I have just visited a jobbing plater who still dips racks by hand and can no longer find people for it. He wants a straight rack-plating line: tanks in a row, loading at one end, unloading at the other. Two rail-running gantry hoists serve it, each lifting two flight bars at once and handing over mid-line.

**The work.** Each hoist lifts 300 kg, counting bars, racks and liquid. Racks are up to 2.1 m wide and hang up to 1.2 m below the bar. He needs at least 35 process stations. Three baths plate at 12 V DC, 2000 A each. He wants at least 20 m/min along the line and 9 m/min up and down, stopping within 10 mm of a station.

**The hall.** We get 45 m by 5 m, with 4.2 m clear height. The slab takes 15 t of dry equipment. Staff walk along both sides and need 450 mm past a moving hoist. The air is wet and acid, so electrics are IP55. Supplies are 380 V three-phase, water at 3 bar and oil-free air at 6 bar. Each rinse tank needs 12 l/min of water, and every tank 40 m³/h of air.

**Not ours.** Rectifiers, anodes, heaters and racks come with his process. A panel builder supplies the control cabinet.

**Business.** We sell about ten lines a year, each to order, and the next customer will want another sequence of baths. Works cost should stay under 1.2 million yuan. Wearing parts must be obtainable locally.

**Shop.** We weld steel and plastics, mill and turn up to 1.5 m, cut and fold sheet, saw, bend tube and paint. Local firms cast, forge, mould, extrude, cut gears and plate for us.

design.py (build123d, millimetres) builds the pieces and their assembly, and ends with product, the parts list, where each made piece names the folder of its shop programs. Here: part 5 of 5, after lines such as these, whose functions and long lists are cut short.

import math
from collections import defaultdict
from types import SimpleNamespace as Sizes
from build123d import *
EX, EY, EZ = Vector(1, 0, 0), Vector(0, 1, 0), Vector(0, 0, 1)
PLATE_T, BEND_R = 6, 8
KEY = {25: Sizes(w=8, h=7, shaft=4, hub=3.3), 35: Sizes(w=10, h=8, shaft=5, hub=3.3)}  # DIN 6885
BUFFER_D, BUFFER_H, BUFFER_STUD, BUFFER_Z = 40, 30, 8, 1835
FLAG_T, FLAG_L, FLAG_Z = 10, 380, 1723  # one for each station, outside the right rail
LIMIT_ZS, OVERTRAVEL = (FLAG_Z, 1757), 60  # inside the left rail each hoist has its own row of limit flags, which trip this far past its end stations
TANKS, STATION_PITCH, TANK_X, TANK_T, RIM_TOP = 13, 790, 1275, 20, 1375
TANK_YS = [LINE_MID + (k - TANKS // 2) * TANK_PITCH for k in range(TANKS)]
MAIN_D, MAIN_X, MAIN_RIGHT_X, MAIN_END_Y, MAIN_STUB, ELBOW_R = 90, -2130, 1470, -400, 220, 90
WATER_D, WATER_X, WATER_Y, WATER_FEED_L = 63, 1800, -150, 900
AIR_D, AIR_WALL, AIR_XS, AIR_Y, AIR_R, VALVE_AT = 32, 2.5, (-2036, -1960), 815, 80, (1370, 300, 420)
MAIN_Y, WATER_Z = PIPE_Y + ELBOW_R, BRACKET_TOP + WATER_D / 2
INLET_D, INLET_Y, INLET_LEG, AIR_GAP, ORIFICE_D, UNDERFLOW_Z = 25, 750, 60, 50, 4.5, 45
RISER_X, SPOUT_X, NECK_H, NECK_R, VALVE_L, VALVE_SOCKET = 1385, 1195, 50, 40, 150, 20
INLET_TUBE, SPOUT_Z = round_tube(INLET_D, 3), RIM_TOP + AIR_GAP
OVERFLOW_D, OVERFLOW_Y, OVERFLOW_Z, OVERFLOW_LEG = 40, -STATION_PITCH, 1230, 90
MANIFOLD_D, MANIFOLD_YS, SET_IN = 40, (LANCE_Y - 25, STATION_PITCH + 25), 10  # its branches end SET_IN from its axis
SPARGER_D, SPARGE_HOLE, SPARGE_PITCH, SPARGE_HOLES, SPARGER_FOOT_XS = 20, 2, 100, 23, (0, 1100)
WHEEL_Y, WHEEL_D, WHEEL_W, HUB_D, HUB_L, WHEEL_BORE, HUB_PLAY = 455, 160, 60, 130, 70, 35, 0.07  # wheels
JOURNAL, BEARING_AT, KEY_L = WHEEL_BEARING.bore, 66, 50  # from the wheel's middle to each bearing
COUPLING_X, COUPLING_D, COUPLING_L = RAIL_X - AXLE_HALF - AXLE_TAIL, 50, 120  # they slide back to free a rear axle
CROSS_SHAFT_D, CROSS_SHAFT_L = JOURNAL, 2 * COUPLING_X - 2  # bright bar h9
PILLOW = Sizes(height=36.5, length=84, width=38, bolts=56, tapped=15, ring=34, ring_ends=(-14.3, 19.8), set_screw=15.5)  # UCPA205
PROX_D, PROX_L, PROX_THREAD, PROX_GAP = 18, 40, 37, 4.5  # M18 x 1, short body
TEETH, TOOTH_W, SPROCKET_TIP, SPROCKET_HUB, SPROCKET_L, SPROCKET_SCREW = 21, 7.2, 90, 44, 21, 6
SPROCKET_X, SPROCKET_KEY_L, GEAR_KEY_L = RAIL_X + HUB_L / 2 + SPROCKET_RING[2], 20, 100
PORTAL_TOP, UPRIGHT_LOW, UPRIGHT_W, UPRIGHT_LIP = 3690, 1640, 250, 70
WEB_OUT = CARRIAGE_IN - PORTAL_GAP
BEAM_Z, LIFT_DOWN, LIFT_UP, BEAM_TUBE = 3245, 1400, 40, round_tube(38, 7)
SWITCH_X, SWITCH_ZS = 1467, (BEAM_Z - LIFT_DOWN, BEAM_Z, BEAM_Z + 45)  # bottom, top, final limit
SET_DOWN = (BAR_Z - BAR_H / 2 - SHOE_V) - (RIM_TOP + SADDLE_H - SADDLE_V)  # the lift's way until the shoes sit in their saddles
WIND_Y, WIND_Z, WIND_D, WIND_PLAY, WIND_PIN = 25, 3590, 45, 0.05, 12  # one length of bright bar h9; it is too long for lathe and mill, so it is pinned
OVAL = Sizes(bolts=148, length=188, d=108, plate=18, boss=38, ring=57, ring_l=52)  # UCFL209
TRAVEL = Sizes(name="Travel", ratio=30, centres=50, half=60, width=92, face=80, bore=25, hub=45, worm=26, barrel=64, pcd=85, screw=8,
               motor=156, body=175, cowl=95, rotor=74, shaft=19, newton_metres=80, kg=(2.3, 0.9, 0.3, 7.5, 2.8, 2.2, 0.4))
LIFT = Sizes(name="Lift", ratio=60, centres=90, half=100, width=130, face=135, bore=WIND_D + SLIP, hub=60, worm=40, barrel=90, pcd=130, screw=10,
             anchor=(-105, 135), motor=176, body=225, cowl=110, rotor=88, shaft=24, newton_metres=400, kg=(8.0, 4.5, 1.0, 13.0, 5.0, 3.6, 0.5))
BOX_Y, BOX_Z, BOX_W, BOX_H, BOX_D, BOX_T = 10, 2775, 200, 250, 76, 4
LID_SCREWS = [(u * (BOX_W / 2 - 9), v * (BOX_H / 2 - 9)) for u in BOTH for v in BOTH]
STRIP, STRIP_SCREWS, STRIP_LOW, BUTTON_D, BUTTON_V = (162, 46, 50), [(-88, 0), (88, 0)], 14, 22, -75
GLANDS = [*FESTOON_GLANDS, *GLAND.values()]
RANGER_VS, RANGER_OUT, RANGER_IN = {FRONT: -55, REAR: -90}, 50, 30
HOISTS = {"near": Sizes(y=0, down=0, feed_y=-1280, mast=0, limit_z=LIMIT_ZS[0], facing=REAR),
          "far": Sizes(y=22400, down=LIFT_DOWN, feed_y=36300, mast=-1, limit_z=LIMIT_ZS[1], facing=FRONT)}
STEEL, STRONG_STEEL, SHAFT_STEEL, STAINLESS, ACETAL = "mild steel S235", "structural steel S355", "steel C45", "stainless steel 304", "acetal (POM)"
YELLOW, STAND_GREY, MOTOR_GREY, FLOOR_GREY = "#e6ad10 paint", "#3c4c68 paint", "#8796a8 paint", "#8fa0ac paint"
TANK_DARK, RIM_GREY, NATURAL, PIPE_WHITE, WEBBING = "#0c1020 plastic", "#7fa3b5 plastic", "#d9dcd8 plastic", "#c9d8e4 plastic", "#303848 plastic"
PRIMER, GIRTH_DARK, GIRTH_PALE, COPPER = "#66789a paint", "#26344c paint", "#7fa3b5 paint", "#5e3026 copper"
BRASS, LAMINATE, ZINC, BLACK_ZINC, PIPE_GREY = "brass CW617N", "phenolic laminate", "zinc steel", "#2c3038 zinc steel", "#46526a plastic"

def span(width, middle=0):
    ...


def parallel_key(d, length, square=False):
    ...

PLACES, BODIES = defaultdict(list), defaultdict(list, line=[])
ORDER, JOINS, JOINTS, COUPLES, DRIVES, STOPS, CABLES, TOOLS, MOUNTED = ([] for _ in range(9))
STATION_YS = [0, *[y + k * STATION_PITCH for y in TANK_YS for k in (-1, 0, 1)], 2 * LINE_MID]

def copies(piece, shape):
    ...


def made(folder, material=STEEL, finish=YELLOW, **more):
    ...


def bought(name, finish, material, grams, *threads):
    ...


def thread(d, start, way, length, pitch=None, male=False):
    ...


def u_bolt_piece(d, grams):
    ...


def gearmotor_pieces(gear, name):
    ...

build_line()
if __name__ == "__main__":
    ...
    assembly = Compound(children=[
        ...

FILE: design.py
        *copies("Key 8x20", parallel_key(JOURNAL, SPROCKET_KEY_L, square=True)),  # Key 8x20
        *copies("Key 8x50", parallel_key(JOURNAL, KEY_L)),  # Key 8x50
        *copies("Key 8x100", parallel_key(TRAVEL.bore, GEAR_KEY_L)),  # Key 8x100
        *copies("Key 10x50", parallel_key(WHEEL_BORE, KEY_L)),  # Key 10x50
    ])

    travel_unit = "worm gearbox 050, 30:1, hollow bore 25, with brake motor 80, 380 V 0.55 kW 1400 rpm, brake 7.5 N m, multi-turn absolute encoder, IP55"
    lift_unit = ("worm gearbox, 90 centres, 60:1, extended hollow shaft 45, cross-drilled, with brake motor 90, 380 V 1.5 kW 1400 rpm, brake 20 N m, "
                 "multi-turn absolute encoder, IP55")
    belt = "polyester webbing belt 50 x 2, 30 kN"
    product = {
        "name": "Electroplating line with two gantry hoists",
        "yearly": 10,
        "pieces": {
            "Left carriage": made("left_carriage"),
            "Right carriage": made("right_carriage"),
            "Carriage front": made("carriage_front"),
            "Carriage back": made("carriage_back"),
            "Roller lug": made("roller_lug"),
            "Guide roller": made("guide_roller", ACETAL, "dark grey plastic"),
            "Roller spacer": made("roller_spacer", SHAFT_STEEL, ZINC),
            "Wheel hub": made("wheel_hub", SHAFT_STEEL, ZINC),
            "Idler axle": made("idler_axle", SHAFT_STEEL, ZINC),
            "Left drive axle": made("left_drive_axle", SHAFT_STEEL, ZINC),
            "Right drive axle": made("right_drive_axle", SHAFT_STEEL, ZINC),
            "Sprocket shaft": made("sprocket_shaft", SHAFT_STEEL, ZINC),
            "Sprocket ring": made("sprocket_ring", finish=ZINC),
            "Hub ring": made("hub_ring", finish=ZINC),
            "Gearbox spacer": made("gearbox_spacer", finish=ZINC),
            "Cross shaft": made("cross_shaft", SHAFT_STEEL, "dark grey paint"),
            "Wheel spacer": made("wheel_spacer", SHAFT_STEEL, ZINC),
            "Closed housing": made("closed_housing", SHAFT_STEEL, BLACK_ZINC),
            "Open housing": made("open_housing", SHAFT_STEEL, BLACK_ZINC),
            "Housing shim": made("housing_shim", "galvanised steel DX51D", ZINC),
            "Front cross member": made("front_cross_member"),
            "Rear cross member": made("rear_cross_member"),
            "Cross flange": made("cross_flange"),
            "Bearing packer": made("bearing_packer", finish=ZINC),
            "Derail guard": made("derail_guard"),
            "Sensor bracket": made("sensor_bracket", threads=[thread(PROX_D, (0, z - FLAG_Z, 0), EZ, PLATE_T, 1) for z in LIMIT_ZS]),
            "Lift torque arm": made("lift_torque_arm"),
            "Anchor sleeve": made("anchor_sleeve", SHAFT_STEEL, ZINC),
            "Lift shaft cover": made("lift_shaft_cover", "PP", "grey plastic"),
            "Left upright": made("left_upright", inside=PRIMER),
            "Right upright": made("right_upright", inside=PRIMER,
                                  threads=[thread(PROX_D, (z - UPRIGHT_LOW, UPRIGHT_W / 2, WEB_OUT - SWITCH_X), -EY, PLATE_T, 1) for z in SWITCH_ZS]),
            "Upright cap": made("upright_cap"),
            "Top beam": made("top_beam"),
            "Gusset": made("gusset"),
            "Belt guide": made("belt_guide"),
            "Foot plate": made("foot_plate"),
            "Foot cheek": made("foot_cheek"),
            "Left foot face": made("left_foot_face"),
            "Right foot face": made("right_foot_face"),
            "Name plate": made("name_plate", "aluminium 5052-H32", "white paint"),
            "Conduit": made("conduit"),
            "Guide rail": made("guide_rail", STAINLESS, "#4a505a stainless steel"),
            "Stop angle": made("stop_angle", finish="dark grey paint"),
            "Winding shaft": made("winding_shaft", SHAFT_STEEL, "dark grey paint"),
            "Spool": made("spool", finish="dark grey paint"),
            "Spool cheek": made("spool_cheek", finish="dark grey paint"),
            "Belt keeper": made("belt_keeper", finish=ZINC),
            "Tow foot": made("tow_foot"),
            "Tow stub": made("tow_stub"),
            "Tow arm": made("tow_arm"),
            "Cable hanger": made("cable_hanger"),
            "Lift beam": made("lift_beam"),
            "Beam head": made("beam_head"),
            "Head cap": made("head_cap"),
            "Slider plate": made("slider_plate"),
            "Switch vane": made("switch_vane"),
            "Slider": made("slider", ACETAL, "dark grey plastic"),
            "Slider shim": made("slider_shim", finish=ZINC),
            "Hanger post": made("hanger_post"),
            "Hanger strut": made("hanger_strut"),
            "Hanger base": made("hanger_base"),
            "Hook": made("hook", STAINLESS, "stainless steel"),
            "Hook insulator": made("hook_insulator", LAMINATE, "#6b4226 plastic"),
            "Belt lug": made("belt_lug"),
            "Belt clamp": made("belt_clamp", STAINLESS, "stainless steel"),
            "Clamp plate": made("clamp_plate", STAINLESS, "stainless steel"),
            "Flight bar": made("flight_bar", "copper", COPPER),
            "Bar shoe": made("bar_shoe", "copper", COPPER),
            "Bar locator": made("bar_locator", "copper", COPPER),
            "Contact plate": made("contact_plate", "copper", COPPER),
            "Pickup foot": made("pickup_foot", finish="dark grey paint"),
            "Pickup post": made("pickup_post", finish="dark grey paint"),
            "Pickup pin": made("pickup_pin", finish="dark grey paint"),
            "Pin collar": made("pin_collar", finish="dark grey paint"),
            "Rail": made("rail"),
            "Rail post": made("rail_post"),
            "Sole plate": made("sole_plate", finish=FLOOR_GREY),
            "End stop": made("end_stop"),
            "Rail flag": made("rail_flag"),
            "Left tank side": made("left_tank_side", "PP", TANK_DARK),
            "Right tank side": made("right_tank_side", "PP", TANK_DARK),
            "Left bath side": made("left_bath_side", "PP", TANK_DARK),
            "Right bath side": made("right_bath_side", "PP", TANK_DARK),
            "Partition": made("partition", "PP", TANK_DARK),
            "Side girth": made("side_girth", finish=GIRTH_PALE),
            "Low side girth": made("low_side_girth", finish=GIRTH_DARK),
            "Cross girth": made("cross_girth", STRONG_STEEL, GIRTH_DARK),
            "Girth tie": made("girth_tie", finish=GIRTH_DARK),
            "Tank floor": made("tank_floor", "PP", TANK_DARK),
            "Tank wall": made("tank_wall", "PP", TANK_DARK),
            "End wall": made("end_wall", "PP", TANK_DARK),
            "Side rim": made("side_rim", "PP", RIM_GREY),
            "Cross rim": made("cross_rim", "PP", RIM_GREY),
            "Saddle": made("saddle", "PP", NATURAL),
            "Cathode rim": made("cathode_rim", "PP", RIM_GREY),
            "Contact saddle": made("contact_saddle", BRASS, "brass"),
            "Cathode bar": made("cathode_bar", "copper", COPPER),
            "Anode bar": made("anode_bar", "copper", COPPER),
            "Anode rail": made("anode_rail", "copper", COPPER),
            "Bus tab": made("bus_tab", "copper", COPPER),
            "Stand saddle": made("stand_saddle", "PP", NATURAL),
            "Stand post": made("stand_post", finish=STAND_GREY),
            "Stand beam": made("stand_beam", finish=STAND_GREY),
            "Stand tab": made("stand_tab", finish=STAND_GREY),
            "Stand pad": made("stand_pad", "PP", TANK_DARK),
            "Left pipe bracket": made("left_pipe_bracket"),
            "Right pipe bracket": made("right_pipe_bracket"),
            "Main drop": made("main_drop", "PP", PIPE_WHITE),
            "Main crossing": made("main_crossing", "PP", PIPE_WHITE),
            "Main return": made("main_return", "PP", PIPE_WHITE),
            "Main outlet": made("main_outlet", "PP", PIPE_WHITE),
            "Main pipe": made("main_pipe", "PP", PIPE_WHITE),
            "Plain main pipe": made("plain_main_pipe", "PP", PIPE_WHITE),
            "Water feed": made("water_feed", "PP", PIPE_WHITE),
            "Water pipe": made("water_pipe", "PP", PIPE_WHITE),
            "Inlet pipe": made("inlet_pipe", "PP", PIPE_GREY),
            "Inlet riser": made("inlet_riser", "PP", PIPE_GREY),
            "Riser stay": made("riser_stay", "PP", TANK_DARK),
            "Overflow drop": made("overflow_drop", "PP", PIPE_GREY),
            "Overflow pipe": made("overflow_pipe", "PP", PIPE_GREY),
            "Air lance": made("air_lance", "PP", PIPE_GREY),
            "Air manifold": made("air_manifold", "PP", PIPE_GREY),
            "Sparger": made("sparger", "PP", PIPE_GREY),
            "Sparger foot": made("sparger_foot", "PP", PIPE_GREY),
            "Air branch": made("air_branch", finish=STAND_GREY),
            "Air header": made("air_header", finish=STAND_GREY),
            "Air pipe": made("air_pipe", finish=STAND_GREY),
            "Air riser": made("air_riser", finish=STAND_GREY),
            "Left deck": made("left_deck"),
            "Right deck": made("right_deck"),
            "Left end deck": made("left_end_deck"),
            "Right end deck": made("right_end_deck"),
            "Tread": made("tread"),
            "Deck bearer": made("deck_bearer"),
            "End rail": made("end_rail"),
            "Stair leg": made("stair_leg"),
            "Left handrail": made("left_handrail"),
            "Right handrail": made("right_handrail"),
            "Left end handrail": made("left_end_handrail"),
            "Right end handrail": made("right_end_handrail"),
            "Stringer": made("stringer"),
            "Stair brace": made("stair_brace"),
            "Baluster": made("baluster"),
            "First tie": made("first_tie"),
            "Second tie": made("second_tie"),
            "Third tie": made("third_tie"),
            "Fourth tie": made("fourth_tie"),
            "Fifth tie": made("fifth_tie"),
            "Mast": made("mast"),
            "Grab post": made("grab_post", STRONG_STEEL, YELLOW),
            "Railing post": made("railing_post", STRONG_STEEL, YELLOW),
            "Feed pad": made("feed_pad"),
            "Mast arm": made("mast_arm"),
            "Mast tie": made("mast_tie"),
            "Track carrier": made("track_carrier"),
            "Pale tank wall": made("tank_wall", "PP", NATURAL),
            "Pale partition": made("partition", "PP", NATURAL),
            "Pale cross rim": made("cross_rim", "PP", NATURAL),
            **gearmotor_pieces(TRAVEL, travel_unit),
            **gearmotor_pieces(LIFT, lift_unit),
            "Encoder": bought(travel_unit, "black plastic", "aluminium A380", 200),
            "Lift encoder": bought(lift_unit, "black plastic", "aluminium A380", 200),
            # Wheel and roller bearings are ordered 2RS: greased for life, with a rubber seal on each side.
            "Wheel bearing inner": {"bought": "BEARING 6205"},
            "Wheel bearing outer": {"bought": "BEARING 6205"},
            "Roller bearing inner": {"bought": "BEARING 6201"},
            "Roller bearing outer": {"bought": "BEARING 6201"},
            "Tyre": bought("cast polyurethane tyre 160 x 60, bore 130, 95 Shore A, for bonding", "#7a3a1c plastic", "polyurethane", 490),
            "Chain": bought("roller chain ISO 606 08B-1, 48 links with connecting link, nickel plated, 18 kN", "nickel", SHAFT_STEEL, 420),
            "Sprocket": bought("sprocket 08B-1, 21 teeth, bore 25 with keyway", ZINC, SHAFT_STEEL, 390,
                               thread(6, (SPROCKET_HUB / 2, 0, SPROCKET_SCREW), -EX, (SPROCKET_HUB - JOURNAL) / 2 - KEY[JOURNAL].hub)),
            "Coupling": bought("sleeve coupling, bore 25 with keyway, cross-drilled", "blackened steel", SHAFT_STEEL, 1340,
                               thread(8, (-COUPLING_D / 2, 0, COUPLING_L / 4), EX, (COUPLING_D - JOURNAL) / 2)),
            "Pillow block": bought("pillow block ball bearing UCPA205", MOTOR_GREY, "cast iron", 640,
                                   *[thread(10, (PILLOW.height, y, 0), -EX, PILLOW.tapped) for y in span(PILLOW.bolts)]),
            "Pillow insert": bought("pillow block ball bearing UCPA205", "steel", "bearing steel 100Cr6", 110,
                                    thread(6, (-CROSS_SHAFT_D / 2, 0, PILLOW.set_screw), -EX, (PILLOW.ring - CROSS_SHAFT_D) / 2)),
            "Flange bearing": bought("flange ball bearing UCFL209", MOTOR_GREY, "cast iron", 1400),
            "Flange insert": bought("flange ball bearing UCFL209", "steel", "bearing steel 100Cr6", 500,
                                    thread(8, (-WIND_D / 2, 0, OVAL.ring_l - 7), -EX, 6)),
            "Belt coil": bought(belt, WEBBING, "fabric", 270),
            "Belt dead turns": bought(belt, WEBBING, "fabric", 130),
            "Belt tail": bought(belt, WEBBING, "fabric", 30),
            "Buffer": bought("rubber buffer 40 x 30 with stud M8", "black rubber", "rubber NR", 60, thread(8, (0, 0, 0), -EZ, BUFFER_STUD, male=True)),
            "Anchor bush": bought("rubber bush 20 x 30 x 16, 80 Shore A", "black rubber", "rubber CR", 9),
            "Insulating bush": bought("insulating shoulder washer M10", "#6b4226 plastic", LAMINATE, 2),
            "Proximity switch": bought("inductive proximity sensor M18 x 1, range 8, 24 V PNP, IP67", "nickel", "brass C360", 90,
                                       thread(PROX_D, (0, 0, 0), EZ, PROX_THREAD, 1, male=True)),
            "Switch nut": bought("lock nut M18 x 1", "nickel", "brass C360", 8, thread(PROX_D, (0, 0, 0), EZ, 4, 1)),
            "Slack belt switch": bought("roller lever limit switch 24 V 2 A, trips at 3 of 20 mm, IP67", "#2a5ca8 plastic", "zinc", 180),
            "Distance switch": bought("laser distance sensor M18 x 1, range 2 m, 24 V PNP, IP67", "nickel", "brass C360", 60,
                                      thread(PROX_D, (0, 0, 0), -EZ, RANGER_IN, 1, male=True)),
            "Screw plug": bought("sealing screw M18 x 1", "light grey plastic", "PA6", 4, thread(PROX_D, (0, 0, 0), -EZ, 8, 1, male=True)),
            "Cord switch": bought("pull-cord emergency stop switch for 40 m, latching, two NC contacts, 24 V 3 A, IP67", "#e6ad10 plastic", "PA6 V0", 400),
            "Cord eye": bought("eye bolt M6 for pull cord", "stainless steel", STAINLESS, 18, thread(6, (0, 0, 0), -EZ, 8, male=True)),
            "Junction box": bought("junction box 200 x 250 x 80 with wall lugs, IP65", "light grey plastic", "PC V0", 1000,
                                   *[thread(4, (u, v, BOX_D), -EZ, 12) for u, v in LID_SCREWS],
                                   *[thread(4, (u, v, STRIP_LOW), -EZ, STRIP_LOW - BOX_T) for u, v in STRIP_SCREWS],
                                   *[thread(d, (u, end * BOX_H / 2, out), EY * -end, BOX_T, 1.5) for u, out, end, d in GLANDS],
                                   *[thread(PROX_D, (end * BOX_W / 2, v, RANGER_OUT), EX * -end, BOX_T, 1) for end, v in RANGER_VS.items()]),
            "Terminal strip": bought("double-deck terminal block, 46 ways and earth, 500 V 24 A, on DIN rail", "grey plastic", "PA6 V0", 450),
            "Box lid": bought("junction box lid 200 x 250 with gasket", "light grey plastic", "PC V0", 240),
            "Stop button": bought("emergency stop button 22 mm, two NC contacts, 24 V 3 A", "red plastic", "PA6 V0", 60,
                                  thread(BUTTON_D, (0, 0, 0), -EZ, 40, 1, male=True)),
            "Button nut": bought("lock nut M22 x 1", "black plastic", "PA6", 3, thread(BUTTON_D, (0, 0, 0), EZ, 6, 1)),
            "Gland M16": {"bought": "GLAND M16"},
            "Gland M12": {"bought": "GLAND M12"},
            "Conduit grommet": bought("rubber grommet strip, cut to length", "black rubber", "rubber EPDM", 10),
            "Feed connector": bought("heavy-duty connector with hood, 46 poles and earth, 500 V 16 A", MOTOR_GREY, "aluminium A380", 600),
            "Festoon track": bought("festoon C-track 30 x 32, cut to length", ZINC, "galvanised steel DX51D", 6200),
            "Track hanger": bought("C-track support clip", ZINC, "galvanised steel DX51D", 150),
            "Track coupler": bought("C-track joint clip", ZINC, "galvanised steel DX51D", 350),
            "Cable trolley": bought("festoon cable trolley with ball-bearing rollers", "#3d5568 plastic", "PA6", 200),
            "Towing trolley": bought("festoon towing trolley with ball-bearing rollers", ZINC, STEEL, 480),
            "End clamp": bought("festoon end clamp", "#3d5568 plastic", "PA6", 180),
            "Pipe elbow": bought("butt-fusion elbow 90 mm, 90 degrees", PIPE_WHITE, "PP", 180),
            "Weld nut M10": bought("hexagon weld nut DIN 929 M10", YELLOW, STEEL, 10, thread(10, (0, 0, 0), EZ, 8)),
            "U-bolt 90": u_bolt_piece(MAIN_D, 72),
            "U-bolt 63": u_bolt_piece(WATER_D, 57),
            "U-bolt 32": u_bolt_piece(AIR_D, 39),
            "Return bend": bought("butt-weld return bend DN25, 76 between centres", STAND_GREY, STEEL, 220),
            "Main pipe cap": bought("butt-fusion end cap 90 mm", PIPE_WHITE, "PP", 90),
            "Water pipe cap": bought("butt-fusion end cap 63 mm", PIPE_WHITE, "PP", 45),
            "Air header cap": bought("butt-weld end cap DN25", STAND_GREY, STEEL, 90),
            "Inlet valve": bought("hand-lever ball valve DN20 with unions, welding spigots and orifice disc 4.5", PIPE_GREY, "PP", 200),
            "Lance valve": bought("hand-lever throttle valve DN20 with welding spigot and clamp ring for 16 mm tube", "#8a2a26 plastic", "PP", 220),
            "Drain valve": bought("hand-lever ball valve DN32 with unions and welding spigots", PIPE_GREY, "PP", 400),
            "Swan neck": bought("butt-fusion return bend 25 mm, 190 between centres", PIPE_GREY, "PP", 50),
            "Inlet elbow": bought("long-spigot elbow 25 mm, 90 degrees", PIPE_GREY, "PP", 20),
            "Overflow elbow": bought("long-spigot elbow 40 mm, 90 degrees", PIPE_GREY, "PP", 70),
            "Manifold cap": bought("butt-fusion end cap 40 mm", PIPE_GREY, "PP", 22),
            "Sparger cap": bought("butt-fusion end cap 20 mm", PIPE_GREY, "PP", 5),
            "Cable cleat": bought("cable clamp for four leads of 5 mm", "black plastic", "PA6", 5),
            "Earth lug": bought("ring terminal M6 for 6 mm2 earth wire", "nickel", "copper", 5),
            "Blanking plug": bought("snap-in blanking plug 50", "#e6ad10 plastic", "LDPE", 4),
            "Tube plug": bought("ribbed insert for tube 30 x 30 x 3", "#e6ad10 plastic", "LDPE", 7),
            "Anode plug": bought("ribbed insert for tube 40 x 5", "black plastic", "LDPE", 10),
            "Air valve": bought("socket-weld gate valve DN25", "dark grey paint", STEEL, 1400),
            "Screw M4x12": {"bought": "ISO4762 M4x12", "finish": ZINC},
            "Screw M5x10": {"bought": "ISO4762 M5x10", "finish": ZINC},
            "Screw M5x16": {"bought": "ISO4762 M5x16", "finish": ZINC},
            "Screw M5x30": {"bought": "ISO4762 M5x30", "finish": ZINC},
            "Screw M6x8": {"bought": "ISO4762 M6x8", "finish": ZINC},
            "Screw M6x12": {"bought": "ISO4762 M6x12", "finish": ZINC},
            "Screw M6x14": {"bought": "ISO4762 M6x14", "finish": ZINC},
            "Screw M6x16": {"bought": "ISO4762 M6x16", "finish": ZINC},
            "Screw M6x45": {"bought": "ISO4762 M6x45", "finish": ZINC},
            "Screw M8x25": {"bought": "ISO4762 M8x25", "finish": ZINC},
            "Screw M8x30": {"bought": "ISO4762 M8x30", "finish": ZINC},
            "Screw M10x25": {"bought": "ISO4762 M10x25", "finish": ZINC},
            "Screw M12x35": {"bought": "ISO4762 M12x35", "finish": ZINC},
            "Sunk screw M6x20": {"bought": "ISO10642 M6x20", "finish": ZINC},
            "Sunk screw M6x30": {"bought": "ISO10642 M6x30", "finish": ZINC},
            "Button screw M4x6": {"bought": "ISO7380 M4x6", "finish": ZINC},
            "Set screw M6x6": {"bought": "ISO4026 M6x6"},
            "Set screw M8x10": {"bought": "ISO4026 M8x10"},
            "Bolt M8x45": {"bought": "ISO4017 M8x45", "finish": YELLOW},
            "Bolt M10x25": {"bought": "ISO4017 M10x25", "finish": YELLOW},
            "Bolt M10x35": {"bought": "ISO4017 M10x35"},
            "Bolt M10x70": {"bought": "ISO4017 M10x70", "finish": YELLOW},
            "Bolt M12x65": {"bought": "ISO4017 M12x65"},
            "Bolt M12x70": {"bought": "ISO4017 M12x70"},
            "Bolt M16x25": {"bought": "ISO4017 M16x25"},
            "Bolt M16x45": {"bought": "ISO4017 M16x45", "finish": YELLOW},
            "Nut M6": {"bought": "ISO4032 M6"},
            "Nut M12": {"bought": "ISO4032 M12"},
            "Lock nut M12": {"bought": "ISO7040 M12"},

            "Lock nut M16": {"bought": "ISO7040 M16"},
            "Washer M8": {"bought": "ISO7089 M8"},
            "Washer M10": {"bought": "ISO7089 M10"},
            "Washer M12": bought("large washer ISO 7093 for 12 mm", ZINC, STEEL, 22),
            "Washer M16": {"bought": "ISO7089 M16"},
            "Spring pin": bought("slotted spring pin ISO 8752 8 x 50", "blackened steel", "spring steel", 11),
            "Spool pin": bought("slotted spring pin ISO 8752 12 x 75", "blackened steel", "spring steel", 42),
            "Gearbox pin": bought("slotted spring pin ISO 8752 12 x 55", "blackened steel", "spring steel", 31),
            "Dowel 10x20": {"bought": "ISO2338 10x20"},
            "Key 8x20": bought("parallel key DIN 6885 B 8 x 7 x 20", "steel", SHAFT_STEEL, 9),
            "Key 8x50": bought("parallel key DIN 6885 A 8 x 7 x 50", "steel", SHAFT_STEEL, 21),
            "Key 8x100": bought("parallel key DIN 6885 A 8 x 7 x 100", "steel", SHAFT_STEEL, 43),
            "Key 10x50": bought("parallel key DIN 6885 A 10 x 8 x 50", "steel", SHAFT_STEEL, 30),
        },
        # Each foot's two dowel holes are drilled and reamed H7 through carriage and foot plate at once, with the portal plumb and bolted down
        "tolerances": {"together": [["Foot plate", "Left carriage"], ["Foot plate", "Right carriage"]]},
        "bodies": dict(BODIES),
        # Every screw on a hoist that has no lock nut is set with medium thread-locker
        "joins": JOINS,
        "joints": JOINTS,
        "couples": COUPLES,
        "stops": STOPS,
        "drives": DRIVES,
        "tools": TOOLS,
        # The floor cabinet, with isolator, controller, inverters, brake relays and safety relay, is left out. A 10 A breaker guards each inverter,
        # which guards its motor against overload; 2 A fuses guard the brakes and the 24 V. For each hoist it gives, at the feed connector:
        #   festoon cable 1, 4 x 1 + 2 x 0.5 mm2: lift inverter, 380 V, 3.7 A, 5.6 A peak, to the lift motor; brake relay, 170 V DC 0.3 A, to its brake
        #   festoon cable 2, the same: travel inverter, 380 V, 1.6 A, 2.4 A peak, to the travel motor; brake relay, 170 V DC 0.2 A, to its brake
        #   festoon cable 3, 14 x 0.5 mm2: 24 V DC 1 A from the control supply; inputs for both station switches, top and bottom; stop button,
        #   final limit, slack belt (the lower final limit), overtravel and distance switch to the safety relay, and each to an input as well
        #   festoon cable 4, 6 x 2 x 0.25 mm2, screened: 24 V, clock and data for each of the two SSI encoders
        # Both stop cords reach the safety relay through the far connector. The relay cuts all inverters and lets all brakes close.
        # The encoders keep their count without power, and each station flag corrects the travel count for slip. The lift creeps at 2.5 m/min
        # within 60 mm of the saddles and of its ends; its inverter trips at 150 % of rated torque, which guards against a snag.
        # Each device has one lead from the terminals of the junction box. The power cables' earth cores go on to the motors and to a screw in the upright.
        # Plating current, 12 V DC and 2000 A a tank: plus tab, anode bar, rails, anodes, bath, work, flight bar, shoe, brass saddle, cathode bar, minus tab.
        # Rectifiers with their cables, anodes, heaters and racks are supplied to suit each process, and are left out
        "cables": CABLES,
        "order": ORDER,
        "show": [
            {"move": {"near travel": STATION_YS[1], "far lift": LIFT_DOWN}, "seconds": 1.5},
            {"move": {"near lift": -SET_DOWN, "far travel": STATION_YS[2 * TANKS - 1] - HOISTS["far"].y}, "seconds": 1.5},
            {"move": {"near lift": 0, "far lift": 0}, "seconds": 1.5},
            {"move": {"near travel": STATION_YS[3], "far travel": 0}, "seconds": 1.5},
            {"move": {"near lift": -SET_DOWN}, "seconds": 1.5},
        ],
        "carries": [{"on": ["Flight bar-1", "Flight bar-2"], "newtons": 2250}],  # racks and work: the payload less the two bars
        "stands": False,
        "mounted": MOUNTED,
        "spec": {
            "grams": 2 * 480_000 + 11_000_000,
            "volts": 380,
            "ip": 55,
            "flows": [  # to and from the first tank
                {"of": "water", "bar": 3, "in": (WATER_X, WATER_Y + 5, WATER_Z), "out": (SPOUT_X, TANK_YS[0] + INLET_Y, SPOUT_Z + 5), "bore": 4},
                {"of": "water", "bar": 0.1, "in": (15 - TANK_X, TANK_YS[0] + OVERFLOW_Y, OVERFLOW_Z),
                 "out": (MAIN_RIGHT_X - ELBOW_R - MAIN_STUB + 5, MAIN_END_Y, MAIN_D / 2), "bore": 30},
                {"of": "air", "bar": 6, "in": (*VALVE_AT[:2], VALVE_AT[2] + 65),  # oil-free works air, 40 m3/h a tank; 0.2 bar behind the throttle
                 "out": (SET_IN - SPOUT_X + SPARGE_PITCH / 2, TANK_YS[0], UNDERFLOW_Z), "bore": 12},
            ],
        },
    }
